A design student wants a small tabletop machine that gives a waiting dog a treat when a program tells it to. It is a treat feeder: a cup on a stand turns over and lets dry biscuits fall. The student fills it by hand and stays beside it while the dog is near. It is used indoors on a dry table and carried between home and class in a bag.

One is needed. It should be cheap, and a student workshop should be able to make and repair it.

The controller board is borrowed from the class, so it must come away without tools and stay in reach. It is round, 50.6 mm across, with holed contact pads round its rim. It runs on 3.5 to 6 V through a two-pin battery socket of 2.0 mm pitch. It can pass its battery voltage on to a load, through a fuse that holds 0.5 A and trips at 1 A. The feeder needs its own portable supply, using cells sold in any shop.

| Need | Target or limit |
|---|---|
| Quantity | 1 a year |
| Load | 10 g: two dry half biscuits, up to 38 mm long, that together just pass a 25 mm ring |
| Cup movement | upright to mouth down, 180° |
| One tip and return | within 6 s |
| Free fall below the upturned mouth | at least 50 mm |
| Height at any cup angle | at most 150 mm |
| Table space of the stand, loose leads left out | at most 90 × 90 mm |
| Mass with board, leads and cells | at most 150 g |
| Table slope, cup full or empty | stands at 10° |
| Sideways push at the top of the stand's upright, foot held | 10 N without damage |

## Design

## What a 10 g load asks for

The load is tiny, so strength is not the first problem. Balance is: a cup high on a light stand tips easily. The biscuits need a bore of more than 25 mm and about 36 mm of depth. In a cup 30 mm across, 2.5 mm walls would leave a bore of just 25 mm, with no play for a pair that just passes a 25 mm ring. The walls are therefore 1.5 mm thick, which gives a bore of 30 − 2 × 1.5 = 27 mm. With its floor, the cup is 38 mm long, so the longest biscuit stands about 2 mm above the rim.

Three cases set the rest:

- turning the full cup;
- standing on a slope, full or empty;
- a hand pushing the upright while the foot is held.

## Where the cup hangs and what turns it

| Choice | Taken | Alternative | Why the alternative loses |
|---|---|---|---|
| Cup position | over the base, post at the rim | outside the post | the centre of mass moves about 32 mm out, past the base's 31 mm edge, and the stand falls |
| Turning axis | through the cup's mid-length | through its floor | the swing radius grows from 24 to 41 mm; at the same axis height the top reaches 153 mm |
| Drive | micro servo | gearmotor | it needs a driver and end switches, which the servo replaces with one signal wire |
| Supply | three AAA cells, 4.5 V | two or four cells | two give 3 V, too little for the board; four fresh ones exceed 6 V |
| Cell size | AAA | AA | about 35 g more takes the kit to 156 g |

The 32 mm comes from estimated masses: 20 g of loaded cup at 70 mm, a 9 g servo at 32 mm and an 8 g post at 28 mm, over 59 g in all.

The axis is level, 112 mm above the table. The base is 24 mm high and the upturned mouth is 19 mm below the axis, which leaves 112 − 19 − 24 = 69 mm of fall. The cup's corner swings at √(19² + 15²) = 24 mm, so the highest point is 136 mm.

The board and battery box lie loose on the table. Cells inside the base would steady it, but the 65 × 35.5 mm box is 74 mm across its corners and needs a larger base. Loose, the board unclips at once and the switch stays in reach. The price is a light stand.

## Turning the cup

With the axis at mid-length, the worst gravity torque is the whole load at one end: 0.1 N × 19 mm = 1.9 N mm. The empty cup adds about 0.3 N mm. An SG90 micro servo gives about 60 N mm lasting (an estimate) and 170 N mm stalled on 4.5 V. Its 223:1 gearing turns up to 470°/s unloaded. I plan about 90°/s, so one tip, a short pause and the return take 5 s.

The cup is carried from one side only. Cup, fittings and treats weigh about 20 g and hang 33 mm in front of the tabs' rear face. That puts about 0.7 N on the front plain bearing and 0.5 N on the rear one. The 1.9 mm stem sees 0.5 N × 4.5 mm / 0.67 mm³, about 3.4 MPa, from this overhang. A second post and bearing would carry little and add a part to align.

The last wheel has a pitch radius of 4.6 mm. Lasting torque loads its teeth with 13 N; the cup needs only 0.5 N.

## Holding a servo on a thin post

The post is 5 × 11.8 mm, as wide as the servo. Its head is a seat 13 mm long under the servo's end. The servo's lower tab stops against the seat's front, and a keyed peg enters the tab's hole and slot to fix its height and angle.

The overhang tries to lift the servo's rear: 0.2 N × 33 mm = 6.6 N mm. Clear tape wound right round servo and seat resists this in tension. The part that closes under the seat, in front of the post, acts 4.5 mm behind the seat's front edge, so it carries 1.5 N. Tape stuck only to the sides would load its adhesive in shear. Masking tape binds the joint again. A bracket for both tabs would hold better, but needs a head some 25 mm taller and two screws.

The 10 N push acts about 72 mm above the base. The weak bending section is 11.8 × 5² / 6 = 49 mm³, so the stress is 720 / 49 = 15 MPa. PLA printed with its layers along the post yields at about 45 MPa. The post is glued 20 mm deep into the base at full section.

## Joining a round cup to a flat horn

The servo's own cross horn sits in a pocket of a 3 mm plate. The plate's other face takes the cup. Two keys on the cup enter slots 20 mm apart, and their shoulders leave 0.3 mm for hot melt at the closest line. At stall each key carries 170 / 20 = 8.5 N, so the turning load does not rest on the glue alone.

## Pieces for a run of one

Tooling cannot pay for one feeder. The four special pieces are filament printed, and the rest is bought.

| Piece | Material | Process and what it asks |
|---|---|---|
| Base | PLA | printed upright, 15% infill, closed top; the socket gets upright walls |
| Post | PLA | printed solid, lying on its back; the peg points up |
| Cup | PLA | printed mouth up, solid walls; the keys slope underneath |
| Horn plate | teal PETG | printed solid, glue face down, pocket open upward |
| Servo, horn, screw | bought | standard spline and tabs |
| Cup joint | EVA hot melt | poured; releases with alcohol |
| Servo ties | office and masking tape | wound by hand |
| Battery box, leads | bought | switch, two-pin plug, alligator clips |

A solid base would weigh 73.5 cm³ × 1.24 = 91 g instead of about 22 g and take the kit to about 190 g.

## Leads, current and stopping

The servo lead loops behind the servo, runs down the post's outer face under tape and drops behind the base. No lead crosses the turning joint. Three clip leads join it to the board's signal, supply and ground pads.

The servo draws up to 0.25 A moving and 0.65 A stalled. The board's fuse therefore guards against a short, not a stall. The program should send pulses only during the 5 s cycle. Gear friction then holds the balanced cup. The box's switch cuts all power, unless a USB cable also feeds the board.

## Building and reopening it

1. Glue the post into the base.
2. Slide the servo along the seat onto its peg, wind the tapes and tape down the lead.
3. Connect leads, board and battery box, then run the servo to its rest angle.
4. Glue the horn into its plate, push it on the spline and fit the screw.
5. Lay hot melt and press the cup on until its shoulders stop.

The spline has 20 teeth, so the cup can start up to 9° off; pulse width trims that. To reach the horn screw later, peel off the cup.

## Check against the brief

| Target | Verdict |
|---|---|
| One a year | met: no tooling |
| 10 g of biscuits | torque met, 2.2 of 60 N mm; release to be tested: a pair that just passes a 25 mm ring has 27 − 25 = 2 mm of play in the bore |
| 180° movement | to be tested: the servo's stops lie 10° beyond each end, and a 9° trim uses most of that |
| 6 s cycle | to be tested: 5 s planned |
| 50 mm fall | met: 69 mm |
| 150 mm height | met: 136 mm at the worst angle |
| 90 × 90 mm | met: about 76 × 63 mm with the lead loop |
| 150 g | met by estimate: 121 g; to be weighed |
| 10° slope | tipping met by estimate: about 24°, full or empty; sliding to be tested, as the base has no feet; if it slips, add rubber ones |
| 10 N push | to be tested: the post sees 15 MPa, but the base is only about 1.2 mm thick at the socket's outer corners; work out that wall's bending first, and enlarge the base if it is too weak |
| Board and supply | met with fresh AAA cells at rest: 4.5 V within 3.5 to 6 V, two-pin plug, clips without tools; below about 1.17 V a cell the board gets less than its 3.5 V, so the sag at the stalled servo's 0.65 A has to be measured |
| Carried in a bag | not shown: board and battery box come away, but nothing keeps a knock off the cup and the servo's gears; a stiff carrying box has to be added |
| Cheap | not costed: the bought items and filament are still to be priced |

Weak spots and limits that stay open:

- Less than 0.2 N sideways at the cup tips the stand: 0.58 N × 31 / 112 = 0.16 N when full, and less when empty. A dog can knock it over. A solid base would raise this only to about 0.35 N. The base needs a clamp or suction foot, which isn't in the model yet.
- The tape may creep and let the servo sag. Leave a full cup on it and measure; if it sags, the post needs the bracket for both tabs.
- A paw that forces the cup round can strip the servo's plastic teeth, as there is no slip clutch. One must be designed in between horn and cup.
- The printed cup is for dry treats only.

design.py (build123d, millimetres) builds the pieces and their assembly, and ends with product, the parts list, where each made piece names the folder of its shop programs. Its other words: bodies: what moves as one, the first standing still; joins: how the copies of a body hold; joints: a tree, each at 0 in the pose drawn; loose: taken away before the rest moves; flexible: thin and springy; couples: gears, screws, belts and cables; cables: drawn only; order: each copy with the way it comes from, and how far; show: about six seconds of the product at work; prop: only held or worked on; in_place: wound, tied or threaded where it sits; carries: the load of its use; yearly: how many are made in a year; spec: the ratings, loads, sizes and flows of such a product; drives: what moves each axis; tools: tool points with their payload. Part 1 of 2:

FILE: design.py
"""Tabletop treat feeder: a micro servo on a printed stand tips a printed cup through half a turn."""
from functools import cache
from math import acos, atan, cos, degrees, pi, radians, sin, tan

from build123d import *


AXIS_Z = 112
LEAN = 45
TRAVEL = 180
CELL_VOLTS, SERVO_VOLTS = 4.5, 4.8  # what three cells give, and what the servo is rated at
STALL_TORQUE = round(0.18 * CELL_VOLTS / SERVO_VOLTS, 2)  # N m
SERVO_SPEED = round(500 * CELL_VOLTS / SERVO_VOLTS, -1)  # degrees a second, unloaded
LASTING_TORQUE = 0.06  # N m: an estimate, a third of the stall torque as sold
PAYLOAD_KG = 0.01  # an estimate: a cupful of dry treats

# ---- Base and post: the stand is light and stands loose, so about 0.2 N sideways at the cup tips it
BASE_D, BASE_H = 63, 24
BED_EDGE, MOUTH_LEAD_IN, POST_LEAD_IN = 0.3, 0.3, 0.8
POST_X, POST_T, POST_W = 27, 5, 11.8
SEAT_L, SEAT_H, SEAT_R = 13, 8.6, 2
SOCKET_DEPTH = 20  # the post is glued into the base at its full section
GLUE_PLAY, PUSH_PLAY = 0.3, 0.3  # across a printed pocket that is glued, and across a printed peg that is pushed home
PEG_L, PEG_LEAD_IN = 2.4, 0.3  # the seat's peg ends inside the servo's lower tab

# ---- Cup, horn and horn plate; heights along the axis count from the back of the servo's tabs
CUP_D, CUP_L, CUP_WALL, CUP_FLOOR, CUP_RIM = 30, 38, 1.5, 2.4, 0.2
HUB_D, HUB_Z = 7, 11.9
ARM_Z, ARM_T = 14.7, 1.6
LONG_ARM, SHORT_ARM, ARM_TIP = 15.5, 6.6, 3.8  # arms to the centres of their round ends
ARM_HOLE_D, ARM_HOLE_PITCH = 1, 2
HORN_SEAT_Z, HORN_RECESS_D = 15.3, 4.8
PLATE_T, PLATE_RIM, PLATE_BLEND, POCKET_LEAD_IN = 3, 1.8, 1.5, 0.3
GLUE_T, GLUE_W, GLUE_L = 0.3, 7, 33
KEY_PITCH, KEY_L, KEY_W, KEY_H, KEY_RAMP = 20, 6, 2.4, 1.2, 0.9  # two keys on the cup's wall, in slots of the plate
LAND_W, LAND_H = 4.4, 1  # their shoulders, which stop on the plate and set the thickness of the glue
HORN_SCREW = (2, 5, 3.8, 1.6)  # shank, length, head, head height

# ---- Servo (Tower Pro SG90): z along its shaft, x from the shaft toward the motor
CASE_L, CASE_W, CASE_R, CASE_WALL = 22.2, 11.8, 0.6, 0.7
CASE_MID = (CASE_L - CASE_W) / 2
CASE_BOTTOM, CASE_SEAM, COVER_TOP, BOSS_TOP, SHAFT_TOP = -17, -12.5, 6.7, 11, 14.5
DECK_T, PIN_BOSS_D = 1, 5.2
TAB_SPAN, TAB_T, TAB_HOLES, TAB_HOLE_D, TAB_SLOT = 32.2, 2.6, 27.8, 2, 1.2
TAB_POCKET = (3.6, 3.4, 1.2)
CASE_SCREW = (1.2, 19.5, 2.2, 0.9)
SCREW_INSET, SCREW_SEAT, SCREW_NOTCH = 1.25, -14.2, 2.7
SPLINE_D, SPLINE_ROOT, SPLINE_TEETH = 4.8, 4.4, 20
PIN_D, STEM_D, STEM_FLAT, RUN_PLAY = 1.2, 1.9, 0.55, 0.06
# The output gear runs in a collar of the cover, right above its wheel, and in a boss of the deck, right under the second gear
COLLAR_D, STEM_BOSS_D, STEM_BOSS_H = 5.9, 4.4, 1.6
# Pinion teeth, wheel teeth and module of each stage from the motor on: 223 to 1
STAGES = [(9, 47, 0.2), (9, 39, 0.25), (10, 30, 0.3), (7, 23, 0.4)]
PINION_Z = [(0.2, 1.8), (1.5, 3.2), (3, 5.2), (5.1, 9.9)]
WHEEL_Z = [(0.4, 1.5), (1.8, 3), (3.3, 5.1), (5.8, 9.2)]
SHIFT, ADDENDUM, BACKLASH, PRESSURE_ANGLE = 0.4, 0.85, 0.03, 20
DEDENDUM, ROOT_ROUND = 1.1, 0.6  # in modules: the depth of a tooth gap, and the height of its round bottom
CENTRES = [module * (pinion + wheel) / 2 for pinion, wheel, module in STAGES]
PIN_X = CENTRES[1]
MOTOR_X = PIN_X + CENTRES[0]
NUB_RADII, STOP_ARC, STOP_GAP, OVERTRAVEL = (3.1, 4.7), 30, 0.1, 10  # the end stop: a nub on the output gear meets two ribs in the cover
MOTOR_D, MOTOR_FLATS, MOTOR_CAN, MOTOR_CAP, MOTOR_WALL = 10, 8, 10.5, 1.5, 0.4
MOTOR_SHAFT, MOTOR_NOSE, ARMATURE_D, ARMATURE_L = 1, 3.6, 6.4, 6
MOTOR_END = -DECK_T - MOTOR_CAN - MOTOR_CAP
POT_L, POT_H, POT_CORNER, WIPER_D, WIPER_T = 10, 4.5, 2.4, 7, 1.5
POT_CLIP_W, POT_CLIP_T, POT_BARB, POT_BARB_H = 3, 0.4, 0.3, 0.7
POT_CLIP_L, POT_CLIP_ROOM, POT_CLIP_SLIT = 3.5, 0.4, 0.2  # each clip is a free arm in a pocket, with room behind it to spring aside
DRIVER_L, DRIVER_W, DRIVER_T = 17, 8.4, 0.8
DRIVER_X, DRIVER_Z, DRIVER_CHIP = 5.6, MOTOR_END - DRIVER_T, (3.9, 4.9, 1.5)
LABEL_L, LABEL_H, LABEL_T, LABEL_X, LABEL_Z = 16, 13, 0.1, 5.5, -7.4  # the film, without its print

# ---- Where the servo sits: its lower tab lies against the front of the seat, on the peg
POST_BACK, POST_FOOT = POST_X + POST_T / 2, BASE_H - SOCKET_DEPTH
TAB_X = POST_BACK - SEAT_L
SEAT_TOP = AXIS_Z - CASE_L + CASE_W / 2
SEAT_BOTTOM = SEAT_TOP - SEAT_H
PEG_Z = AXIS_Z - CASE_MID - TAB_HOLES / 2
SERVO_BACK = TAB_X - CASE_BOTTOM
CUP_OFF = ARM_Z + PLATE_T + GLUE_T + CUP_D / 2

# ---- Tapes: the turns of each strip, and the air between them, are drawn as one thick wall
STRAP_W, STRAP_T, STRAP_X = 12.7, 0.2, TAB_X + 0.9
STRAP_FOOT = SEAT_BOTTOM - STRAP_T
WRAP_T, WRAP_BULGE, WRAP_R, WRAP_Z = 0.5, 1, 1.1, 38
SLEEVE_T, SLEEVE_LAP = 0.2, 0.15
SLEEVE_END_X, SLEEVE_END_T, SLEEVE_TOOTH, SLEEVE_TEETH = 26, 0.1, 0.5, 14  # the serrated end of each strip
LOWER_SLEEVE, UPPER_SLEEVE = (38.5, 57.5), (54.5, 73.5)
BINDING_T, BINDING_W, BINDING_R = 0.4, 13.4, 0.9
BINDING_ROWS = [(76, 22.6, 30.5), (82, 22.6, 31.2), (SEAT_BOTTOM, 22, 32.2), (SEAT_TOP, 20.8, SERVO_BACK + BINDING_T), (105, 19.6, SERVO_BACK + BINDING_T)]  # z, x from, x to
BINDING_TOP = [(19, 99), (21.6, 99.3), (22.6, 100), (23.6, 100.2), (24.4, 101.1), (26.5, 101.4), (27.2, 102), (29.6, 102.1), (30.4, 102.8), (32, 103), (32.7, 103.6), (35, 104)]
BINDING_HEM = [(35, 76.6), (30.6, 77.2), (29.8, 78.2), (28.2, 78.4), (27.4, 79.1), (25.4, 79.3), (24.4, 80.2), (19, 80.6)]
FRONT_TAIL = [(16.7, 94.3), (18.6, 94.5), (19.6, 93.8), (22.5, 93.5), (22.5, 97.8), (19, 97.7), (17.8, 97.2), (16.7, 97.4)]
REAR_TAIL = [(16.7, 97), (16.7, 88.5), (18.4, 86.2), (20.2, 82), (23.6, 80.8), (23.6, 97)]

# ---- Leads and plugs (2.54 mm pitch, 0.64 mm square pins)
WIRE_D, JUMPER_D = 1.2, 1.3
PITCH, HOUSING_L, CONTACT_PIN, PIN_REACH = 2.54, 14, 0.64, 6
CAVITY, WINDOW, GRIP = 1.6, (1.8, 1.4), 0.02  # grip: how much a socket squeezes what is pushed into it
LATCH_SLIT = (4, 0.2)
PLUG_AT, PLUG_TURN = (-65, 40), 21
HARNESS_AT, HARNESS_D, HARNESS_BORE, FLAG_T = (-99, 24, 26), 3.8, 2.9, 0.4
HARNESS_PATH = [(0, 0), (-2.5, 12), (-6.5, 24), (-12.5, 33), (-20.5, 38), (-30, 40), (-39, 40)]
HARNESS_FLAG = [(-37, 40), (-37, 35), (-30, 34), (-22, 34), (-20, 30), (-14, 26), (-13, 21), (-9.5, 17), (-10, 13), (-7, 6), (-6, 0.5), (-0.3, 2)]
# Points that the leads pass, each with the lead's direction there: its loop behind the servo (x and z from tabs and axis),
# its drop to the table (with the way across the flat lead), the jumpers' rise, and the battery lead's loop
LEAD_LOOP = [((16, 5.6), (1, 1)), ((20, 7.2), (1, 0)), ((25, 4.8), (1, -1)), ((27.6, -2.5), (0, -1)), ((23.8, -19), (-1, -2.8)), ((18.2, -31), (-1, -2.2))]
LEAD_DROP = [((33, 4, 25), (0.12, 0.4, -1), (0.4, 0.9)), ((33.4, 12, 9), (-0.05, 0.65, -1), (0.9, 0.4)), ((30, 24, WIRE_D / 2), (-0.5, 1, 0), (0.9, 0.45)),
             ((11, 49, WIRE_D / 2), (-1, 0.7, 0), (0.57, 0.82)), ((-16, 55, WIRE_D / 2), (-1, -0.05, 0), (0, 1)), ((-36, 51, PITCH / 2), (-1, -0.35, 0), (-0.33, 0.95))]
JUMPER_RISE = ((-93, 25.5, 8), (-1, -0.45, 0.65))
BATTERY_LOOP = [((-110, 15, 15), (1, -0.2, 1)), ((-103, 12, 30), (0, -0.2, 1)), ((-115, 8, 39), (-1, -0.2, 0))]
BATTERY_TAIL = [((-123, 2, 5), (1, 0, -0.2)), ((-114, 1, 7), (1, -0.4, 0.5))]
SPLICE_AT, SPLICE_WAY, SPLICE_L, SPLICE_D = (-133, 4, 23), (0.05, -0.2, -1), 9, 3.2
JAW_T, JAW_W = 0.6, 1.6
CLIP_W, CLIP_PIVOT, LEVER_L, LEVER_ANGLE, CRIMP_D, CRIMP_L = 3.6, 18, 9, 12, 3.4, 4
BOOT_WALL = 0.6
BOOT_NOSE, BOOT_STEP = 8, 3.1
BOOT_ROWS = [(6, 6.2, 0), (6.3, 6.5, 0), (6.7, 6.8, 0), (7.1, 7.2, 0.1), (7.7, 7.6, 0.2), (8.6, 8, 0.3),
             (9.2, 8.2, 0.4), (8, 7.3, 0.3), (6, 5.8, 0.1), (5, 5, 0), (4.8, 4.8, 0)]  # thickness, width and offset at each step
BOOT_END = BOOT_NOSE + BOOT_STEP * (len(BOOT_ROWS) - 1)

# ---- Controller (Adafruit Circuit Playground Express): x toward its USB socket
BOARD_D, BOARD_T = 50.6, 1.6
BOARD_AT, BOARD_TURN, BOARD_TILT = (-153, 23), 169, 4.7
PAD_R, PAD_W, PAD_HOLE, PAD_T = 22.5, 5, 3.2, 0.1
PAD_RIM = BOARD_D / 2 - PAD_R - (PAD_HOLE ** 2 - JAW_W ** 2) ** 0.5 / 2  # what a flat jaw finds between hole and edge
PAD_ANGLES = [side * angle for side in (1, -1) for angle in range(30, 151, 20)]
LAMP_R, LAMP_SIZE, LAMP_H = 16.5, 3.5, 1.5
LAMP_ANGLES = [side * angle for side in (1, -1) for angle in range(30, 151, 30)]
BUTTON_Y, BUTTON_SIZE, BUTTON_H = 9, 6, 2.2
SIGNAL_PAD, GROUND_PAD, SUPPLY_PAD = (-70, 0), (-90, 0), (-150, 20)  # A2, GND and VOUT: the pad's angle, and the clip's lean inward
JST_SOCKET, JST_PLUG, JST_PITCH, JST_DEPTH, JST_X = (7, 8, 5.4), (7, 5.8, 4), 2, 4.8, -24.8  # JST PH, two ways
JST_TOP_SLOT, JST_SIDE_SLOT = (3.4, 0.8), (2.4, 1.2)
USB_SHELL, USB_MOUTH, USB_TONGUE, USB_DEPTH = (5.5, 7.5, 2.45), (6.9, 1.85), (5, 0.6), 3.5  # USB micro-B
USB_LATCH, USB_LATCH_PITCH = (1.2, 0.7), 4.4
PROCESSOR, FLASH, MOTION_SENSOR, REGULATOR = (7, 7, 0.9), (5, 4, 1.5), (3, 3, 1), (2.9, 1.6, 1.1)
CHIP_LEG, LEG_ROWS = (0.4, 1, 0.7), {"flash": (FLASH, 1.27, 4), "amplifier": (REGULATOR, 0.95, 3)}  # package, pitch and legs a side
BUZZER, MICROPHONE, POWER_LAMP, PASSIVE = (7.5, 7.5, 2.5), (3, 4, 1), (2, 1.2, 0.8), (1.6, 0.8, 0.6)
SOUND_PORT = 0.6
RESET_BUTTON, MODE_SWITCH = (3.6, 1.4), (7, 3.5, 2.5, 1.5)
LAYOUT = {"processor": (8.5, 0), "flash": (15.8, 2), "motion sensor": (-2.8, 0), "regulator": (15.6, -3.4), "buzzer": (-7.4, 8), "amplifier": (-4, 14.4),
          "microphone": (-5.6, -10), "power lamp": (22.6, 6.2), "status lamp": (22.6, -6.2), "reset": (1.8, 0), "mode switch": (-9.3, 0)}
PASSIVES = [(4.4, 5), (-1, 4.2), (1.8, 4.2), (-1, -4.2), (1.8, -4.2), (-13.6, 3), (-13.6, 0), (-13.6, -3), (-8.5, -6), (-5.5, -5.5), (7.5, -6), (11, -5.6), (7.8, 8)]

# ---- Battery box for three AAA cells (IEC LR03): y along it, the lid and belt clip underneath
BOX_L, BOX_W, BOX_H, BOX_R, BOX_WALL, LID_H = 65, 35.5, 15, 2, 1.2, 4.5
BOX_AT, BOX_TURN, BOX_ROLL = (-91, -42), 5, 21.2  # it lies loose, wherever it is put down
LID_SETBACK, LID_PLAY, LID_SLIDE = 1.5, 0.15, 4.5  # the lid starts behind the end wall, and slides so far to open
LID_FROM, SIDE_X = LID_SETBACK - BOX_L / 2, BOX_W / 2 - BOX_WALL
HOOK_X, HOOK_W, HOOK_T, HOOK_ROOT = 10.5, 6, 1.2, 2  # two tongues of the lid, in closed windows of the end wall
CATCH_Y, CATCH_L, RAIL_W, RAIL_TOP = 23, 3, 1, 8.2  # two sprung catches at the switch end, over rails on the side walls
BEAD_L, BEAD_GRIP = 1.5, 0.4  # a bead behind each catch, which bends it aside so far as the lid slides
BELT_X, BELT_W = 5.5, 15
BELT_HEEL, BELT_TOE = (30, -9.5), (-18, -6.3)
BELT_OUTLINE = [(31, 0.2), (-16, 0.2), (-8, -4.6), (29.5, -3.4), (31.2, -4.6), (31.2, -6.8), (29.6, -7.8), (-17, -4.5), (-26, -0.6), (-30, -0.6),
                (-30, -2), (-26, -2.8), BELT_TOE, BELT_HEEL, (32, -8.7), (33, -7.2), (33, -4), (32.4, -2.4), (31, -1.6)]
BELT_RELIEF = [(21, 0), (-11, 0), (-7, -3), (21, -2)]
CELL_D, CELL_L, CELL_TIP, CELL_PITCH = 10.3, 44.3, (3.7, 1.2), 11
CONTACT_T, CONTACT_W, CONTACT_H, SPRING_L, SPRING_D = 0.4, 6, 10, 5, 5
RIB_L, LIP_T, LIP_H = 2 * CELL_PITCH + CONTACT_W, 0.7, 2.8
BAY_FROM = BOX_WALL - BOX_L / 2
BAY_TO = BAY_FROM + 2 * CONTACT_T + SPRING_L + CELL_L
SWITCH_AT, SWITCH_BODY, SWITCH_SLOT = (4.5, 26.5), (11, 5, 5), (7, 3)
OUTLET_X, OUTLET_Z, LINK_X, LINK_Z = -13, 9, 9, 10

# ---- Two broken biscuits: outlines at heights above the cup's floor
BLOCK_TREAT = {0: [(-8.5, -8), (-3, -12), (1, -11), (1.2, -5), (1, 0), (-4, 3), (-9.5, 0), (-10, -4)],
               24: [(-9, -8.2), (-3.5, -11.9), (1.3, -11.5), (1.6, -5), (1.4, 0), (-4, 3.6), (-10, 1), (-11, -4)],
               28: [(-8.5, -7), (-4, -8), (1.3, -11), (1.5, -5.5), (1.3, 0), (-4, 3.4), (-9, 1), (-10.5, -3.5)],
               30.5: [(-6.5, -4), (-2.5, -7.6), (1, -9.5), (1.5, -5), (1.2, 0), (-4, 3), (-8, 0.6), (-8, -2.4)],
               33: [(-6.5, -3.6), (-2.5, -6), (0.6, -6), (1.3, -3.5), (1, 0), (-4, 2.4), (-8.6, 0), (-9, -1.6)],
               35: [(-4, -1.8), (-2, -2.8), (0, -3), (0.7, -1.8), (0.3, 0), (-2, 0.8), (-4.2, 0.3), (-4.6, -0.8)]}
SPIKE_TREAT = {0: [(2, -10), (6.5, -10.5), (10.5, -4), (11, 0), (10.5, 4), (6, 6), (2, 2), (1.8, -4)],
               23: [(2, -10), (7, -10.2), (11, -4), (11.5, 1), (10.5, 5.5), (6, 6.5), (2, 2.5), (1.8, -4)],
               27.5: [(2.4, -6.5), (6, -6.5), (9.8, -3.5), (10, 1.5), (10.4, 5.8), (6, 6.2), (2, 2), (1.8, -3)],
               31: [(2.2, -4.6), (6, -4.4), (8, -2), (8.6, 2), (10.4, 6), (6, 5.4), (2.4, 1.4), (1.9, -2)],
               34: [(5.6, 1.4), (7, 0.4), (8, 1.4), (10.4, 3.4), (10.2, 6.4), (7.8, 5.8), (5.6, 3.8), (5.2, 2.6)],
               37.5: [(8.9, 5.4), (9.3, 5.1), (9.7, 5.2), (10, 5.7), (9.8, 6.4), (9.3, 6.5), (8.9, 6.3), (8.7, 5.8)]}

UP = (Align.CENTER, Align.CENTER, Align.MIN)
DOWN = (Align.CENTER, Align.CENTER, Align.MAX)


# ======== Printed pieces

def make_base():
    with BuildPart() as base:
        Cylinder(BASE_D / 2, BASE_H, align=UP)
        chamfer(base.edges().filter_by(GeomType.CIRCLE), BED_EDGE)
        with Locations((POST_X, 0, BASE_H)):  # socket for the post, which stops on its floor
            Box(POST_T + GLUE_PLAY, POST_W + GLUE_PLAY, SOCKET_DEPTH, align=DOWN, mode=Mode.SUBTRACT)
        chamfer(base.faces().sort_by(Axis.Z)[-1].inner_wires()[0].edges(), MOUTH_LEAD_IN)
    return base.part


def make_post():
    """The post with the servo's seat as its head, and the keyed peg that places the servo; its origin is the middle of its foot."""
    height = SEAT_TOP - POST_FOOT
    with BuildPart() as post:
        with BuildSketch(Plane.YZ.offset(POST_T / 2)):
            with Locations((0, height - SEAT_H / 2)):
                seat = Rectangle(POST_W, SEAT_H)
            fillet(seat.vertices().group_by(Axis.Y)[0], SEAT_R)
        extrude(amount=-SEAT_L)
        Box(POST_T, POST_W, height, align=UP)
        chamfer(post.edges().group_by(Axis.Z)[0], POST_LEAD_IN)
        with BuildSketch(Plane.YZ.offset(POST_T / 2 - SEAT_L)), Locations((0, PEG_Z - POST_FOOT)):  # fits the SG90 tab's 2 mm hole and its slot
            Circle((TAB_HOLE_D - PUSH_PLAY) / 2)
            Rectangle(TAB_SLOT - PUSH_PLAY, (TAB_SPAN - TAB_HOLES) / 2 - PUSH_PLAY, align=(Align.CENTER, Align.MAX))
        extrude(amount=-PEG_L)
        chamfer(post.faces().sort_by(Axis.X)[0].edges(), PEG_LEAD_IN)
    return post.part


def cross(grow=0.0):
    """Outline of the SG90 cross horn, grown all round."""
    with BuildSketch() as outline:
        root, tip = HUB_D / 2 + grow, ARM_TIP / 2 + grow
        Polygon((LONG_ARM, -tip), (LONG_ARM, tip), (0, root), (-LONG_ARM, tip), (-LONG_ARM, -tip), (0, -root), align=None)
        with GridLocations(2 * LONG_ARM, 0, 2, 1):
            Circle(tip)
        SlotCenterToCenter(2 * SHORT_ARM, 2 * tip, rotation=90)
    return outline.sketch


def make_horn_plate():
    """A cross-shaped shoe on the horn, which gives the cup a flat face to be keyed and glued to; the pocket opens at z = 0."""
    with BuildPart() as plate:
        with BuildSketch() as outline:
            add(cross(PLATE_RIM))
            fillet([v for v in outline.vertices() if abs(v.X) < SHORT_ARM and abs(v.Y) < SHORT_ARM - 0.5], PLATE_BLEND)
        extrude(amount=PLATE_T)
        extrude(cross(GLUE_PLAY / 2), amount=ARM_T, mode=Mode.SUBTRACT)  # fits the SG90 cross horn
        chamfer(plate.faces().sort_by(Axis.Z)[0].inner_wires()[0].edges(), POCKET_LEAD_IN)
        Cylinder(HORN_RECESS_D / 2, PLATE_T, align=UP, mode=Mode.SUBTRACT)  # way in for the horn screw and its driver
        with GridLocations(KEY_PITCH, 0, 2, 1):  # slots for the cup's keys
            Box(KEY_L + GLUE_PLAY, KEY_W + GLUE_PLAY, PLATE_T, align=UP, mode=Mode.SUBTRACT)
    return plate.part


def cup_keys():
    """The keys on their shoulders, which meet the plate at z = 0; their ends slope, to lead in and to print without support."""
    with BuildPart() as keys:
        with BuildSketch(Plane.XZ), GridLocations(KEY_PITCH, 0, 2, 1):
            Polygon((-KEY_L / 2, 0), (KEY_L / 2, 0), (KEY_L / 2 + LAND_H, LAND_H), (-KEY_L / 2 - LAND_H, LAND_H), align=None)
        extrude(amount=LAND_W / 2, both=True)
        with GridLocations(KEY_PITCH, 0, 2, 1):
            Box(KEY_L, KEY_W, KEY_H, align=DOWN)
        chamfer(keys.edges().group_by(Axis.Z)[0].filter_by(Axis.Y), KEY_RAMP)
        chamfer(keys.edges().group_by(Axis.Z)[0].filter_by(Axis.X), POCKET_LEAD_IN)
    return keys.part


def make_cup():
    with BuildPart() as cup:
        Cylinder(CUP_D / 2, CUP_L, align=UP)
        chamfer(cup.edges().sort_by(Axis.Z)[0], BED_EDGE)
        with Locations((0, 0, CUP_FLOOR)):
            Cylinder(CUP_D / 2 - CUP_WALL, CUP_L, align=UP, mode=Mode.SUBTRACT)
        chamfer(cup.edges().group_by(Axis.Z)[-1], CUP_RIM)
        add(Plane((CUP_D / 2 + GLUE_T, 0, CUP_L / 2), x_dir=(0, 0, 1), z_dir=(-1, 0, 0)) * cup_keys())
    return cup.part


# ======== Horn, glue and treats

def spline_section():
    """SG90 output spline, 4.8 mm with 20 teeth."""
    with BuildSketch() as section:
        Polygon(*[Vector((SPLINE_ROOT if k % 2 else SPLINE_D) / 2, 0).rotate(Axis.Z, k * 180 / SPLINE_TEETH) for k in range(2 * SPLINE_TEETH)], align=None)
    return section.sketch


def make_horn():
    with BuildPart() as horn:
        with Locations((0, 0, HUB_Z)):
            Cylinder(HUB_D / 2, ARM_Z - HUB_Z, align=UP)
        with BuildSketch(Plane.XY.offset(ARM_Z)):
            add(cross())
            with Locations(*[(side * (LONG_ARM - k * ARM_HOLE_PITCH), 0) for side in (1, -1) for k in range(6)],
                           *[(0, side * (SHORT_ARM - k * ARM_HOLE_PITCH)) for side in (1, -1) for k in range(2)]):
                Circle(ARM_HOLE_D / 2, mode=Mode.SUBTRACT)
        extrude(amount=ARM_T)
        extrude(spline_section(), amount=SHAFT_TOP, mode=Mode.SUBTRACT)
        with Locations((0, 0, ARM_Z + ARM_T)):
            CounterBoreHole(HORN_SCREW[0] / 2 + 0.1, HORN_RECESS_D / 2, ARM_Z + ARM_T - HORN_SEAT_Z)
    return horn.part


def pan_screw(shank, length, head, high):
    """A pan-head tapping screw with a cross recess."""
    with BuildPart() as screw:
        Cylinder(head / 2, high, align=UP)
        fillet(screw.edges().sort_by(Axis.Z)[-1], high * 0.4)
        Cylinder(shank / 2, length, align=DOWN)
        chamfer(screw.edges().sort_by(Axis.Z)[0], shank / 3)
        with Locations((0, 0, high)), PolarLocations(0, 2, angular_range=180):
            Box(head / 2, head / 8, high / 2, align=DOWN, mode=Mode.SUBTRACT)
    return screw.part


def make_glue_bed():
    """Hot melt between the flat plate and the round wall of the cup."""
    with BuildPart() as glue:
        with BuildSketch():
            SlotOverall(GLUE_L, GLUE_W)
        extrude(amount=CUP_WALL)
        with Locations((0, 0, GLUE_T + CUP_D / 2)):
            Cylinder(CUP_D / 2, CUP_L, rotation=(0, 90, 0), mode=Mode.SUBTRACT)
        add(cup_keys(), mode=Mode.SUBTRACT)
    return glue.part


def make_treat(outlines):
    with BuildPart() as treat:
        for z, corners in outlines.items():
            with BuildSketch(Plane.XY.offset(z)):
                Polygon(*corners, align=None)
        loft(ruled=True)
    return treat.part


# ======== The bought servo, whose works show through its clear case
# Its windings, brushes, solder tags, carbon track and copper tracks are left out

def teeth(count, module, shift, turn):
    """Outline of an involute spur gear with round roots, and a tooth at the angle turn."""
    pitch = module * count / 2
    base = pitch * cos(radians(PRESSURE_ANGLE))
    root, tip = pitch + module * (shift - DEDENDUM), pitch + module * (shift + ADDENDUM)
    half = (module * (pi / 2 + 2 * shift * tan(radians(PRESSURE_ANGLE))) - BACKLASH / 2) / (2 * pitch)
    foot = root + module * ROOT_ROUND
    low = max(foot, base)

    def involute(r):
        angle = acos(min(base / r, 1))
        return tan(angle) - angle

    def flank(k, side, r):
        return Vector(r, 0).rotate(Axis.Z, turn + k * 360 / count + side * degrees(half + involute(pitch) - involute(r)))

    with BuildSketch() as gear:
        with BuildLine():
            for k in range(count):
                for side in (-1, 1):
                    ThreePointArc(*[flank(k, side, r) for r in (low, (low + tip) / 2, tip)])
                    if low > foot:
                        Line(flank(k, side, foot), flank(k, side, low))
                Line(flank(k, -1, tip), flank(k, 1, tip))
                ThreePointArc(flank(k, 1, foot), Vector(root, 0).rotate(Axis.Z, turn + (k + 0.5) * 360 / count), flank(k + 1, -1, foot))
        make_face()
    return gear.sketch


def pinion(stage, toward):
    """The stage's pinion at its height, with a tooth toward its wheel."""
    count, _, module = STAGES[stage]
    return Pos(0, 0, PINION_Z[stage][0]) * teeth(count, module, SHIFT, toward), PINION_Z[stage][1] - PINION_Z[stage][0]


def wheel(stage, toward):
    """The stage's wheel at its height, with a gap toward its pinion."""
    _, count, module = STAGES[stage]
    return Pos(0, 0, WHEEL_Z[stage][0]) * teeth(count, module, -SHIFT, toward + 180 / count), WHEEL_Z[stage][1] - WHEEL_Z[stage][0]


def make_compound_gear(number, wheel_toward, pinion_toward, stands_on, axle=PIN_D):
    with BuildPart() as gear:
        extrude(*wheel(number - 1, wheel_toward), dir=(0, 0, 1))
        extrude(*pinion(number, pinion_toward), dir=(0, 0, 1))
        with Locations((0, 0, stands_on + RUN_PLAY)):  # thrust hub
            Cylinder(axle / 2 + 0.35, WHEEL_Z[number - 1][0] - stands_on, align=UP)
        Hole((axle + RUN_PLAY) / 2)
    return gear.part


def stem_section():
    with BuildSketch() as section:
        Circle(STEM_D / 2)
        split(bisect_by=Plane.YZ.offset(STEM_FLAT), keep=Keep.BOTTOM)
    return section.sketch


def stop_section(z, inner, outer, angle):
    """A sector of a ring round the output shaft, centred on that angle: the nub, or a rib that it meets face to face."""
    with BuildSketch(Plane.XY.offset(z)) as section:
        Circle(outer)
        Circle(inner, mode=Mode.SUBTRACT)
        Polygon((0, 0), *[Vector(CASE_W, 0).rotate(Axis.Z, angle + side * STOP_ARC / 2) for side in (-1, 1)], align=None, mode=Mode.INTERSECT)
    return section.sketch


def make_output_gear():
    """Spline, journal and last wheel, moulded in one with a stem that carries the second gear and turns the potentiometer."""
    hub_z, (_, wheel_top), ceiling = PINION_Z[2][1] + RUN_PLAY, WHEEL_Z[3], BOSS_TOP - DECK_T
    with BuildPart() as gear:
        extrude(*wheel(3, LEAN), dir=(0, 0, 1))
        with Locations((0, 0, hub_z)):
            Cylinder(SPLINE_D / 2 + 0.4, wheel_top - hub_z, align=UP)
            Cylinder(SPLINE_D / 2, BOSS_TOP + 0.2 - hub_z, align=UP)
            Cylinder(STEM_D / 2, hub_z + DECK_T, align=DOWN)
        extrude(Pos(0, 0, BOSS_TOP) * spline_section(), amount=SHAFT_TOP - BOSS_TOP)
        extrude(stem_section(), amount=-DECK_T - POT_H + 1)
        extrude(stop_section(wheel_top, *NUB_RADII, 180 + TRAVEL / 2), amount=ceiling - wheel_top - STOP_GAP)
        with Locations((0, 0, SHAFT_TOP)):  # pilot hole for the horn screw
            Cylinder(HORN_SCREW[0] * 0.4, HORN_SCREW[1] + 1, align=DOWN, mode=Mode.SUBTRACT)
    return gear.part


SCREW_SPOTS = [(CASE_MID + sx * (CASE_L / 2 - SCREW_INSET), sy * (CASE_W / 2 - SCREW_INSET)) for sx in (-1, 1) for sy in (-1, 1)]


def case_section(z, room=False):
    """The case's outline at height z, or the room inside it between the four screw pillars."""
    wall = CASE_WALL * room
    with BuildSketch(Plane.XY.offset(z)) as section:
        with Locations((CASE_MID, 0)):
            RectangleRounded(CASE_L - 2 * wall, CASE_W - 2 * wall, CASE_R)
        if room:
            with Locations(*SCREW_SPOTS):
                Circle(SCREW_INSET - 0.2, mode=Mode.SUBTRACT)
    return section.sketch


def motor_section(z, inset=0.0):
    with BuildSketch(Plane.XY.offset(z)) as section:
        Circle(MOTOR_D / 2 - inset)
        Rectangle(MOTOR_FLATS - 2 * inset, MOTOR_D, mode=Mode.INTERSECT)
    return section.sketch


def make_gear_cover():
    ceiling = BOSS_TOP - DECK_T
    with BuildPart() as cover:
        extrude(case_section(0), amount=COVER_TOP)
        with BuildSketch():  # SG90 mounting tabs, each hole slotted to the end
            with Locations((CASE_MID, 0)):
                RectangleRounded(TAB_SPAN, CASE_W, CASE_R)
                with GridLocations(TAB_HOLES, 0, 2, 1):
                    Circle(TAB_HOLE_D / 2, mode=Mode.SUBTRACT)
                with GridLocations(TAB_SPAN, 0, 2, 1):
                    Rectangle(TAB_SPAN - TAB_HOLES, TAB_SLOT, mode=Mode.SUBTRACT)
        extrude(amount=TAB_T)
        with Locations((CASE_MID, 0)), GridLocations((TAB_SPAN + CASE_L) / 2, CASE_W - 2 * CASE_WALL - TAB_POCKET[1], 2, 2):  # the tabs are cored from behind
            Box(*TAB_POCKET, align=UP, mode=Mode.SUBTRACT)
        with BuildSketch(Plane.XY.offset(COVER_TOP)):
            Circle(CASE_W / 2 - 0.1)
            with Locations((PIN_X, 0)):
                Circle(PIN_BOSS_D / 2)
        extrude(amount=BOSS_TOP - COVER_TOP)
        extrude(case_section(0, room=True), amount=COVER_TOP - CASE_WALL, mode=Mode.SUBTRACT)
        with BuildSketch():
            Circle(CASE_W / 2 - CASE_WALL - 0.1)
            with Locations((PIN_X, 0)):
                Circle(PIN_BOSS_D / 2 - 0.5)
        extrude(amount=ceiling, mode=Mode.SUBTRACT)
        stop = TRAVEL / 2 + OVERTRAVEL + STOP_ARC
        for angle in (180 - stop, 180 + stop):  # stop ribs, from the collar to the wall
            extrude(stop_section(ceiling, SPLINE_D / 2, CASE_W / 2 - CASE_WALL, angle), amount=WHEEL_Z[3][1] + STOP_GAP - ceiling)
        with Locations((0, 0, ceiling)):
            Cylinder(COLLAR_D / 2, ceiling - WHEEL_Z[3][1] - RUN_PLAY, align=DOWN)
        Hole((SPLINE_D + RUN_PLAY) / 2)  # plain bearing of the output shaft
        with Locations((PIN_X, 0)):
            Cylinder(PIN_D / 2, ceiling + DECK_T / 2, align=UP, mode=Mode.SUBTRACT)
        with Locations(*SCREW_SPOTS):
            Cylinder(CASE_SCREW[0] / 2, SCREW_SEAT + CASE_SCREW[1] + 0.6, align=UP, mode=Mode.SUBTRACT)
    return cover.part


def make_middle_case():
    with BuildPart() as case:
        extrude(case_section(0), amount=CASE_SEAM)
        extrude(case_section(-DECK_T, room=True), amount=CASE_SEAM, mode=Mode.SUBTRACT)
        extrude(Pos(MOTOR_X, 0) * motor_section(-DECK_T), amount=CASE_SEAM, mode=Mode.SUBTRACT)
        with Locations((POT_L / 2, 0, -DECK_T)):  # rib between motor and potentiometer, which holds the gear pin
            Box(MOTOR_X - MOTOR_FLATS / 2 - POT_L / 2, CASE_W - CASE_WALL, POT_H, align=(Align.MIN, Align.CENTER, Align.MAX))
        with BuildSketch():  # the stem's boss is cut back on the side that takes no load, to clear the first gear
            Circle(STEM_BOSS_D / 2)
            with Locations((PIN_X, 0)):
                Circle(PIN_X - STEM_D / 2 + 0.1, mode=Mode.SUBTRACT)
        extrude(amount=STEM_BOSS_H)
        Hole((STEM_D + RUN_PLAY) / 2)
        Cylinder(STEM_D / 2 + 0.2, DECK_T, align=DOWN, mode=Mode.SUBTRACT)  # the stem runs in the boss, and passes free through the deck
        with GridLocations(0, CASE_W, 1, 2):  # windows for the potentiometer's clips
            Box(POT_CLIP_W + 0.2, 2 * (CASE_WALL + POT_CLIP_ROOM + POT_CLIP_T), DECK_T, align=DOWN, mode=Mode.SUBTRACT)
        with Locations((PIN_X, 0)):
            Cylinder(PIN_D / 2, 3 * DECK_T, align=DOWN, mode=Mode.SUBTRACT)
        with Locations((MOTOR_X, 0)):
            Hole(MOTOR_NOSE / 2)
        with Locations(*SCREW_SPOTS):
            Hole(CASE_SCREW[0] / 2 + 0.05)
    return case.part


def make_bottom_cover():
    with BuildPart() as cover:
        extrude(case_section(CASE_BOTTOM), amount=CASE_SEAM - CASE_BOTTOM)
        fillet(cover.edges().group_by(Axis.Z)[0], CASE_R - 0.1)
        with BuildSketch(Plane.XY.offset(CASE_BOTTOM + CASE_WALL)):
            with Locations((CASE_MID, 0)):
                Rectangle(CASE_L - 2 * CASE_WALL, CASE_W - 2 * CASE_WALL)
                with GridLocations(CASE_L, CASE_W, 2, 2):
                    RectangleRounded(2 * SCREW_NOTCH + 0.8, 2 * SCREW_NOTCH + 0.8, SCREW_INSET + 0.4, mode=Mode.SUBTRACT)
        extrude(amount=-CASE_BOTTOM, mode=Mode.SUBTRACT)
        extrude(Pos(MOTOR_X, 0) * motor_section(DRIVER_Z), amount=-CASE_BOTTOM, mode=Mode.SUBTRACT)
        with BuildSketch(Plane.XY.offset(SCREW_SEAT)):  # the corners are cut back for the screw heads
            with Locations((CASE_MID, 0)), GridLocations(CASE_L, CASE_W, 2, 2):
                RectangleRounded(2 * SCREW_NOTCH, 2 * SCREW_NOTCH, SCREW_INSET)
        extrude(amount=CASE_BOTTOM, mode=Mode.SUBTRACT)
        with Locations(*SCREW_SPOTS):
            Hole(CASE_SCREW[0] / 2 + 0.05, depth=-CASE_BOTTOM)
        with Locations((-CASE_W / 2, 0, CASE_BOTTOM)):  # way out for the lead
            Box(4 * CASE_WALL, 3 * WIRE_D + 0.4, DRIVER_Z - CASE_BOTTOM, align=UP, mode=Mode.SUBTRACT)
    return cover.part


def make_gear_pin():
    with BuildPart() as pin:
        with Locations((0, 0, -3 * DECK_T)):
            Cylinder(PIN_D / 2, BOSS_TOP + 2.4 * DECK_T, align=UP)
    return pin.part


def make_motor_can():
    with BuildPart() as can:
        extrude(motor_section(-DECK_T), amount=-MOTOR_CAN)
        extrude(motor_section(-DECK_T - MOTOR_WALL, MOTOR_WALL), amount=-MOTOR_CAN, mode=Mode.SUBTRACT)
        Cylinder(MOTOR_NOSE / 2, DECK_T, align=DOWN)
        Hole((MOTOR_SHAFT + RUN_PLAY) / 2)
    return can.part


def make_motor_magnet():
    with BuildPart() as magnet:
        with BuildSketch(Plane.XY.offset(-DECK_T - 2)):
            Circle(MOTOR_D / 2 - MOTOR_WALL)
            Circle(ARMATURE_D / 2 + 0.2, mode=Mode.SUBTRACT)
            Rectangle(MOTOR_FLATS - 2, MOTOR_D, align=(Align.CENTER, Align.MIN), mode=Mode.INTERSECT)
        extrude(amount=-ARMATURE_L)
    return magnet.part


def make_motor_cap():
    """The brush holder, soldered to the driver board by its two tags."""
    with BuildPart() as cap:
        extrude(motor_section(MOTOR_END), amount=MOTOR_CAP)
        with Locations((0, 0, MOTOR_END + 0.3)):
            Cylinder((MOTOR_SHAFT + RUN_PLAY) / 2, MOTOR_CAP, align=UP, mode=Mode.SUBTRACT)
    return cap.part


def make_motor_rotor():
    """Shaft, three-pole armature and commutator."""
    with BuildPart() as rotor:
        with BuildSketch(Plane.XY.offset(-DECK_T - 2)):
            Circle(ARMATURE_D / 2)
            with PolarLocations(ARMATURE_D / 2, 3):
                SlotOverall(ARMATURE_D * 0.6, 0.8, mode=Mode.SUBTRACT)
        extrude(amount=-ARMATURE_L)
        with Locations((0, 0, MOTOR_END + MOTOR_CAP + RUN_PLAY)):
            Cylinder(MOTOR_SHAFT, MOTOR_CAN - MOTOR_WALL - 2 * RUN_PLAY, align=UP)
        with Locations((0, 0, MOTOR_END + 0.4)):
            Cylinder(MOTOR_SHAFT / 2, PINION_Z[0][1] - MOTOR_END - 0.4, align=UP)
    return rotor.part


def make_motor_pinion():
    with BuildPart() as gear:
        extrude(*pinion(0, 180), dir=(0, 0, 1))
        Hole(MOTOR_SHAFT / 2, depth=COVER_TOP)
    return gear.part


def make_potentiometer():
    with BuildPart() as pot:
        with BuildSketch(Plane.XY.offset(-DECK_T)) as body:
            Rectangle(POT_L, CASE_W - 2 * CASE_WALL)
            chamfer(body.vertices(), POT_CORNER)
        extrude(amount=-POT_H)
        with Locations((0, 0, -DECK_T)):
            Cylinder(WIPER_D / 2 + RUN_PLAY, WIPER_T + 2 * RUN_PLAY, align=DOWN, mode=Mode.SUBTRACT)
        Hole((STEM_D + RUN_PLAY) / 2, depth=-CASE_SEAM)
        with Locations((0, 0, -DECK_T)), GridLocations(0, CASE_W - 2 * CASE_WALL, 1, 2):  # pockets for the clips
            Box(POT_CLIP_W + 2 * POT_CLIP_SLIT, 2 * (POT_CLIP_ROOM + POT_CLIP_T + POT_CLIP_SLIT), POT_CLIP_L - DECK_T, align=DOWN, mode=Mode.SUBTRACT)
        back = CASE_W / 2 - CASE_WALL - POT_CLIP_ROOM
        front = back - POT_CLIP_T
        with BuildSketch(Plane.YZ):  # two clips hook over the deck
            Polygon((front, -POT_CLIP_L), (back, -POT_CLIP_L), (back, POT_BARB_H), (back - POT_BARB, POT_BARB_H), (front - POT_BARB, 0), (front, 0), align=None)
            mirror(about=Plane.YZ)
        extrude(amount=POT_CLIP_W / 2, both=True)
        with Locations((POT_L / 2 - 1, 0, -DECK_T - POT_H)), GridLocations(0, PITCH, 1, 3):  # legs down to the driver board
            Box(0.4, 0.8, -DECK_T - POT_H - MOTOR_END, align=DOWN)
    return pot.part


def make_wiper():
    with BuildPart() as wiper:
        with BuildSketch(Plane.XY.offset(-DECK_T - RUN_PLAY)):
            Circle(WIPER_D / 2)
            add(stem_section(), mode=Mode.SUBTRACT)
        extrude(amount=-WIPER_T)
    return wiper.part


def make_driver_board():
    with BuildPart() as board:
        with BuildSketch() as outline:
            Rectangle(DRIVER_L, DRIVER_W)
            chamfer(outline.vertices(), 1.6)
        extrude(amount=DRIVER_T)
    return board.part


def block(length, width, height):
    """A chip, a chip resistor or a film, standing on z = 0."""
    with BuildPart() as part:
        Box(length, width, height, align=UP)
    return part.part


# ======== Tapes, wound on by hand; the origin of those on the stand is on the table under the middle of the base

def post_loop(z, grow=0.0, lead=0.0):
    """Outline of tape round the post: it bows off the inner face, and takes in the lead on the outer one."""
    x0, x1, y = POST_X - POST_T / 2 - WRAP_T - grow, POST_BACK + WRAP_T + grow, POST_W / 2 + WRAP_T + grow
    with BuildSketch(Plane.XY.offset(z)) as loop:
        with BuildLine():
            ThreePointArc((x0, y), (x0 - WRAP_BULGE, 0), (x0, -y))
            Polyline((x0, -y), (x1, -y), *([(x1 + lead, -2 * WIRE_D), (x1 + lead, 2 * WIRE_D)] if lead else []), (x1, y), (x0, y))
        make_face()
        fillet([v for v in loop.vertices() if abs(v.Y) > POST_W / 2], WRAP_R + grow)
    return loop.sketch


def make_post_wrap():
    with BuildPart() as wrap:
        extrude(post_loop(WRAP_Z), amount=STRAP_FOOT - WRAP_Z, dir=(0, 0, 1))
        with Locations((POST_X, 0, BASE_H)):
            Box(POST_T, POST_W, SEAT_TOP, align=UP, mode=Mode.SUBTRACT)
    return wrap.part


def make_sleeve(span, laps=None):
    """Clear tape that holds the lead to the post; laps: the span of the turn that it overlaps."""
    lead, thick = WIRE_D + 0.1, SLEEVE_T + SLEEVE_LAP * bool(laps)
    start, end_x = span[0] if laps else LOWER_SLEEVE[1], POST_BACK + WRAP_T - WRAP_R
    with BuildPart() as sleeve:
        extrude(post_loop(span[0], thick, lead), amount=span[1] - span[0], dir=(0, 0, 1))
        with BuildSketch(Plane.XZ.offset(POST_W / 2 + WRAP_T + thick)):  # the strip's serrated end
            edge = [(SLEEVE_END_X - SLEEVE_TOOTH * (k % 2), start + (span[1] - start) * k / (2 * SLEEVE_TEETH)) for k in range(2 * SLEEVE_TEETH + 1)]
            Polygon((end_x, start), (end_x, span[1]), *reversed(edge), align=None)
        extrude(amount=SLEEVE_END_T)
        extrude(post_loop(span[0], 0, lead), amount=span[1] - span[0], dir=(0, 0, 1), mode=Mode.SUBTRACT)
        if laps:
            extrude(post_loop(laps[0], SLEEVE_T, lead), amount=laps[1] - laps[0], dir=(0, 0, 1), mode=Mode.SUBTRACT)
    return sleeve.part


def strap_loop(grow=0.0):
    """Outline round the servo and the seat under it."""
    top = AXIS_Z + CASE_W / 2
    with BuildSketch(Plane.YZ.offset(STRAP_X)) as loop:
        with Locations((0, (SEAT_BOTTOM + top) / 2)):
            Rectangle(CASE_W + 2 * grow, top - SEAT_BOTTOM + 2 * grow)
        fillet(loop.vertices().group_by(Axis.Y)[-1], CASE_R + grow)
        fillet(loop.vertices().group_by(Axis.Y)[0], SEAT_R + grow)
    return loop.sketch


def make_strap():
    """Clear tape wound right round servo and seat and onto itself: a closed band, which carries the cup's overhang in tension."""
    with BuildPart() as strap:
        extrude(strap_loop(STRAP_T), amount=STRAP_W)
        extrude(strap_loop(), amount=STRAP_W, mode=Mode.SUBTRACT)
        with Locations((POST_X - POST_T / 2, 0, STRAP_FOOT)):  # its rear part is notched to pass the post
            Box(STRAP_W, POST_W, SEAT_H, align=(Align.MIN, Align.CENTER, Align.MIN), mode=Mode.SUBTRACT)
        with Locations(LABEL):
            Box(LABEL_L, LABEL_H, LABEL_T, align=UP, mode=Mode.SUBTRACT)
    return strap.part


def binding_outline(inset):
    with BuildSketch(Plane.XZ) as outline:
        Polygon(*[(x - inset, z) for z, _, x in BINDING_ROWS], *[(x + inset, z) for z, x, _ in reversed(BINDING_ROWS)], align=None)
    return outline.sketch


def make_binding():
    """Masking tape round the servo's tail, the seat and the top of the post, with its torn edges."""
    side = CASE_W / 2 + STRAP_T
    with BuildPart() as binding:
        extrude(binding_outline(0), amount=BINDING_W / 2, both=True)
        fillet([edge for edge in binding.edges() if edge.bounding_box().size.Z > BINDING_T], BINDING_R)
        extrude(binding_outline(BINDING_T), amount=side, both=True, mode=Mode.SUBTRACT)
        with BuildSketch(Plane.XZ):
            Polygon(*BINDING_TOP, *BINDING_HEM, align=None)
        extrude(amount=CASE_W, both=True, mode=Mode.INTERSECT)
        for tail, way in ((FRONT_TAIL, 1), (REAR_TAIL, -1)):
            with BuildSketch(Plane.XZ.offset(way * side)):
                Polygon(*tail, align=None)
            extrude(amount=BINDING_T / 2, dir=(0, -way, 0))
        with Locations((TAB_X, 0, STRAP_FOOT)):
            Box(2 * SEAT_L, 2 * side, AXIS_Z, align=UP, mode=Mode.SUBTRACT)
        with Locations((TAB_X, 0, SEAT_TOP)):
            Box(2 * (SERVO_BACK - TAB_X), 2 * side, AXIS_Z, align=UP, mode=Mode.SUBTRACT)
        extrude(post_loop(WRAP_Z), amount=SEAT_BOTTOM - WRAP_Z, dir=(0, 0, 1), mode=Mode.SUBTRACT)
    return binding.part


@cache
def harness_line():
    return Edge.make_spline([Vector(x, 0, z) for x, z in HARNESS_PATH])

def make_harness_wrap():
    """A strip of masking tape folded round the three clip leads and stuck to itself below them."""
    line = harness_line()
    with BuildPart() as wrap:
        with BuildSketch(Plane.XZ):
            Polygon(*HARNESS_PATH[1:-1], *HARNESS_FLAG, align=None)
        extrude(amount=FLAG_T / 2, both=True)
        for d, mode in ((HARNESS_D, Mode.ADD), (HARNESS_BORE, Mode.SUBTRACT)):
            with BuildSketch(Plane(line @ 0, x_dir=(0, 1, 0), z_dir=line % 0)):
                Circle(d / 2)
            sweep(path=line, mode=mode)
    return wrap.part


def make_splice():
    """White tape round the joint in the battery lead."""
    with BuildPart() as splice:
        Cylinder(SPLICE_D / 2, SPLICE_L, align=UP)
        Hole(WIRE_D + 0.1)
    return splice.part


# ======== Plugs and clips

def make_housing(ways):
    """A crimp housing of 2.54 mm pitch: its mating face is at x = 0 and its wires leave toward +x."""
    with BuildPart() as housing:
        Box(HOUSING_L, ways * PITCH, PITCH, align=(Align.MIN, Align.CENTER, Align.CENTER))
        chamfer(housing.edges().filter_by(Axis.X), 0.15)
        with GridLocations(0, PITCH, 1, ways):
            Box(2, CONTACT_PIN, CONTACT_PIN, mode=Mode.SUBTRACT)
            with Locations((1, 0)):
                Box(HOUSING_L, CAVITY, CAVITY, align=(Align.MIN, Align.CENTER, Align.CENTER), mode=Mode.SUBTRACT)
            with Locations((HOUSING_L / 3, 0)):  # window of the contact's latch
                Box(*WINDOW, PITCH, align=UP, mode=Mode.SUBTRACT)
                with Locations(((WINDOW[0] + LATCH_SLIT[0]) / 2, 0)), GridLocations(0, WINDOW[1] - LATCH_SLIT[1], 1, 2):  # slits that free its finger
                    Box(*LATCH_SLIT, PITCH, align=UP, mode=Mode.SUBTRACT)
    return housing.part


def make_contact(pin):
    """A crimp contact with its latch: a square pin, or the socket that takes it."""
    with BuildPart() as contact:
        with Locations((1, 0)):
            Box(HOUSING_L - 4, CAVITY, CAVITY, align=(Align.MIN, Align.CENTER, Align.CENTER))
        with Locations((HOUSING_L / 3, 0)):
            Box(*WINDOW, PITCH / 2 - 0.15, align=UP)
        if pin:
            with Locations((1, 0)):
                Box(PIN_REACH + 1, CONTACT_PIN, CONTACT_PIN, align=(Align.MAX, Align.CENTER, Align.CENTER))
        else:
            Box(2 * PIN_REACH + 2, CONTACT_PIN - GRIP, CONTACT_PIN - GRIP, mode=Mode.SUBTRACT)
    return contact.part


def jaw_gap(lean):
    """The jaws close on the rim of a pad: one goes through its hole, the other passes outside the board."""
    return PAD_RIM * cos(radians(lean)) + (BOARD_T + 2 * PAD_T) * sin(radians(lean))


def make_clip(lean):
    """An alligator clip along z from its tip: two jaws, the pivot, the thumb lever and the crimp barrel."""
    gap = jaw_gap(lean)  # a torsion spring shuts the toothed jaws; they are drawn plain, in one piece, as they sit on the pad
    with BuildPart() as clip:
        for side, length in ((-1, BOOT_END - CRIMP_L), (1, CLIP_PIVOT + 3)):
            with BuildSketch(Plane.YZ.offset(side * gap / 2)):
                half = [(JAW_W / 4, 0), (JAW_W / 2, 1), (JAW_W / 2, BOOT_NOSE - 1.5), (CLIP_W / 2, BOOT_NOSE + 3), (CLIP_W / 2, CLIP_PIVOT + 2), (JAW_W / 2, length)]
                Polygon(*half, *[(-y, z) for y, z in reversed(half)], align=None)
            extrude(amount=JAW_T, dir=(side, 0, 0))
        with Locations((0, 0, CLIP_PIVOT)):
            Cylinder(gap / 2 + JAW_T / 2, CLIP_W, rotation=(90, 0, 0))
        with Locations(Location((gap / 2 + JAW_T / 2, 0, CLIP_PIVOT), (0, LEVER_ANGLE, 0))):
            Box(JAW_T, CLIP_W - 1, LEVER_L, align=UP)
        with Locations((0, 0, BOOT_END - CRIMP_L / 2)):
            Cylinder(CRIMP_D / 2, CRIMP_L, align=DOWN)
    return clip.part


def make_boot():
    with BuildPart() as boot:
        for wall, rows, mode in ((0, BOOT_ROWS, Mode.ADD), (BOOT_WALL, BOOT_ROWS[:-1], Mode.SUBTRACT)):
            for k, (thick, wide, off) in enumerate(rows):
                with BuildSketch(Plane.XY.offset(BOOT_NOSE + k * BOOT_STEP)), Locations((off, 0)):
                    Ellipse(thick / 2 - wall, wide / 2 - wall)
            loft(mode=mode)
        with Locations((0, 0, BOOT_END)):
            Cylinder(CRIMP_D / 2, 1.5 * CRIMP_L, align=DOWN, mode=Mode.SUBTRACT)
    return boot.part


# ======== The bought controller
# Its tracks, the pins of its sockets, its fuse and its smallest parts are left out

def make_controller_board():
    with BuildPart() as board:
        Cylinder(BOARD_D / 2, BOARD_T, align=UP)
        with Locations(*[Rot(0, 0, angle) * Pos(PAD_R, 0) for angle in PAD_ANGLES]):
            Hole(PAD_HOLE / 2 + PAD_T)
    return board.part


def make_clip_pad():
    """A gold-plated pad on both faces and through its hole; the origin is the board's."""
    with BuildPart() as pad:
        with BuildSketch(Plane.XY.offset(-PAD_T)):
            with Locations((PAD_R + PAD_W / 2, 0)):
                SlotCenterToCenter(PAD_W, PAD_W)
            Circle(BOARD_D / 2, mode=Mode.INTERSECT)
        extrude(amount=BOARD_T + 2 * PAD_T)
        Cylinder(BOARD_D, BOARD_T, align=UP, mode=Mode.SUBTRACT)
        with Locations((PAD_R, 0)):
            Cylinder(PAD_HOLE / 2 + PAD_T, BOARD_T, align=UP)
            Hole(PAD_HOLE / 2)
    return pad.part


def make_colour_lamp():
    with BuildPart() as lamp:
        Box(LAMP_SIZE, LAMP_SIZE, LAMP_H, align=UP)
        with Locations((0, 0, LAMP_H)):
            Cone(1, 1.4, 0.6, align=DOWN, mode=Mode.SUBTRACT)
    return lamp.part


def make_button(size, height):
    with BuildPart() as button:
        Box(size, size, height, align=UP)
        Cylinder(size * 0.28, height * 1.5, align=UP)
    return button.part


def make_buzzer():
    with BuildPart() as buzzer:
        Box(*BUZZER, align=UP)
        chamfer(buzzer.edges().filter_by(Axis.Z), 1.2)
    return buzzer.part


def make_microphone():
    with BuildPart() as microphone:
        Box(*MICROPHONE, align=UP)
        with Locations((0, MICROPHONE[1] / 5, MICROPHONE[2])):
            Hole(SOUND_PORT / 2, depth=MICROPHONE[2] / 2)
    return microphone.part


def make_slide_switch(length, width, height, knob):
    with BuildPart() as switch:
        Box(length, width, height, align=UP)
        with Locations((length / 7, 0, height)):
            Box(length / 4, width / 2, knob, align=UP)
    return switch.part


def make_usb_socket():
    """USB micro-B socket, its mouth at x = 0 facing +x."""
    length, width, height = USB_SHELL
    with BuildPart() as socket:
        with BuildSketch(Plane.YZ) as shell:
            Rectangle(width, height)
            chamfer(shell.vertices().group_by(Axis.Y)[0], 0.9)
        extrude(amount=-length)
        with BuildSketch(Plane.YZ) as mouth:
            Rectangle(*USB_MOUTH)
            chamfer(mouth.vertices().group_by(Axis.Y)[0], 0.75)
            with Locations((0, USB_TONGUE[1] / 2)):
                Rectangle(*USB_TONGUE, mode=Mode.SUBTRACT)
        extrude(amount=-USB_DEPTH, mode=Mode.SUBTRACT)
        with Locations((-USB_DEPTH / 2, 0, USB_MOUTH[1] / 2)), GridLocations(0, USB_LATCH_PITCH, 1, 2):  # holes for a plug's latches
            Box(*USB_LATCH, height, align=UP, mode=Mode.SUBTRACT)
    return socket.part


def jst_section(x, tight=0.0):
    """Section of a two-way JST PH plug with its key."""
    with BuildSketch(Plane.YZ.offset(x)) as section:
        with Locations((0, JST_SOCKET[2] / 2)):
            Rectangle(JST_PLUG[1] - tight, JST_PLUG[2] - tight)
            Rectangle(1, JST_SOCKET[2] / 2, align=(Align.CENTER, Align.MIN))
    return section.sketch


def make_battery_socket():
    """JST PH socket, its mouth at x = 0 facing -x."""
    with BuildPart() as socket:
        Box(*JST_SOCKET, align=(Align.MIN, Align.CENTER, Align.MIN))
        extrude(jst_section(0, GRIP), amount=JST_DEPTH, mode=Mode.SUBTRACT)
        with Locations((JST_DEPTH - JST_TOP_SLOT[0] / 2, 0, JST_SOCKET[2] / 2)), GridLocations(0, 2 * JST_PITCH, 1, 2):
            Box(*JST_TOP_SLOT, JST_SOCKET[2], align=UP, mode=Mode.SUBTRACT)
        with Locations((JST_SIDE_SLOT[0] / 2, 0, JST_SOCKET[2] / 2)):
            Box(JST_SIDE_SLOT[0], JST_SOCKET[1], JST_SIDE_SLOT[1], mode=Mode.SUBTRACT)
    return socket.part


def make_battery_plug():
    back = JST_DEPTH - JST_PLUG[0]
    with BuildPart() as plug:
        extrude(jst_section(back), amount=JST_PLUG[0])
        with Locations((back, 0, JST_SOCKET[2] / 2)):
            Box(0.8, JST_PLUG[1] + 1, JST_PLUG[2] + 0.5, align=(Align.MIN, Align.CENTER, Align.CENTER))
            with GridLocations(0, JST_PITCH, 1, 2):
                Box(4, WIRE_D + 0.2, WIRE_D + 0.6, mode=Mode.SUBTRACT)
    return plug.part


# ======== The bought battery box

def box_shell():
    with BuildPart() as shell:
        Box(BOX_W, BOX_L, BOX_H, align=UP)
        fillet(shell.edges(), BOX_R)
        with Locations((0, 0, BOX_H / 2)):
            Box(BOX_W - 2 * BOX_WALL, BOX_L - 2 * BOX_WALL, BOX_H - 2 * BOX_WALL, mode=Mode.SUBTRACT)
    return shell.part
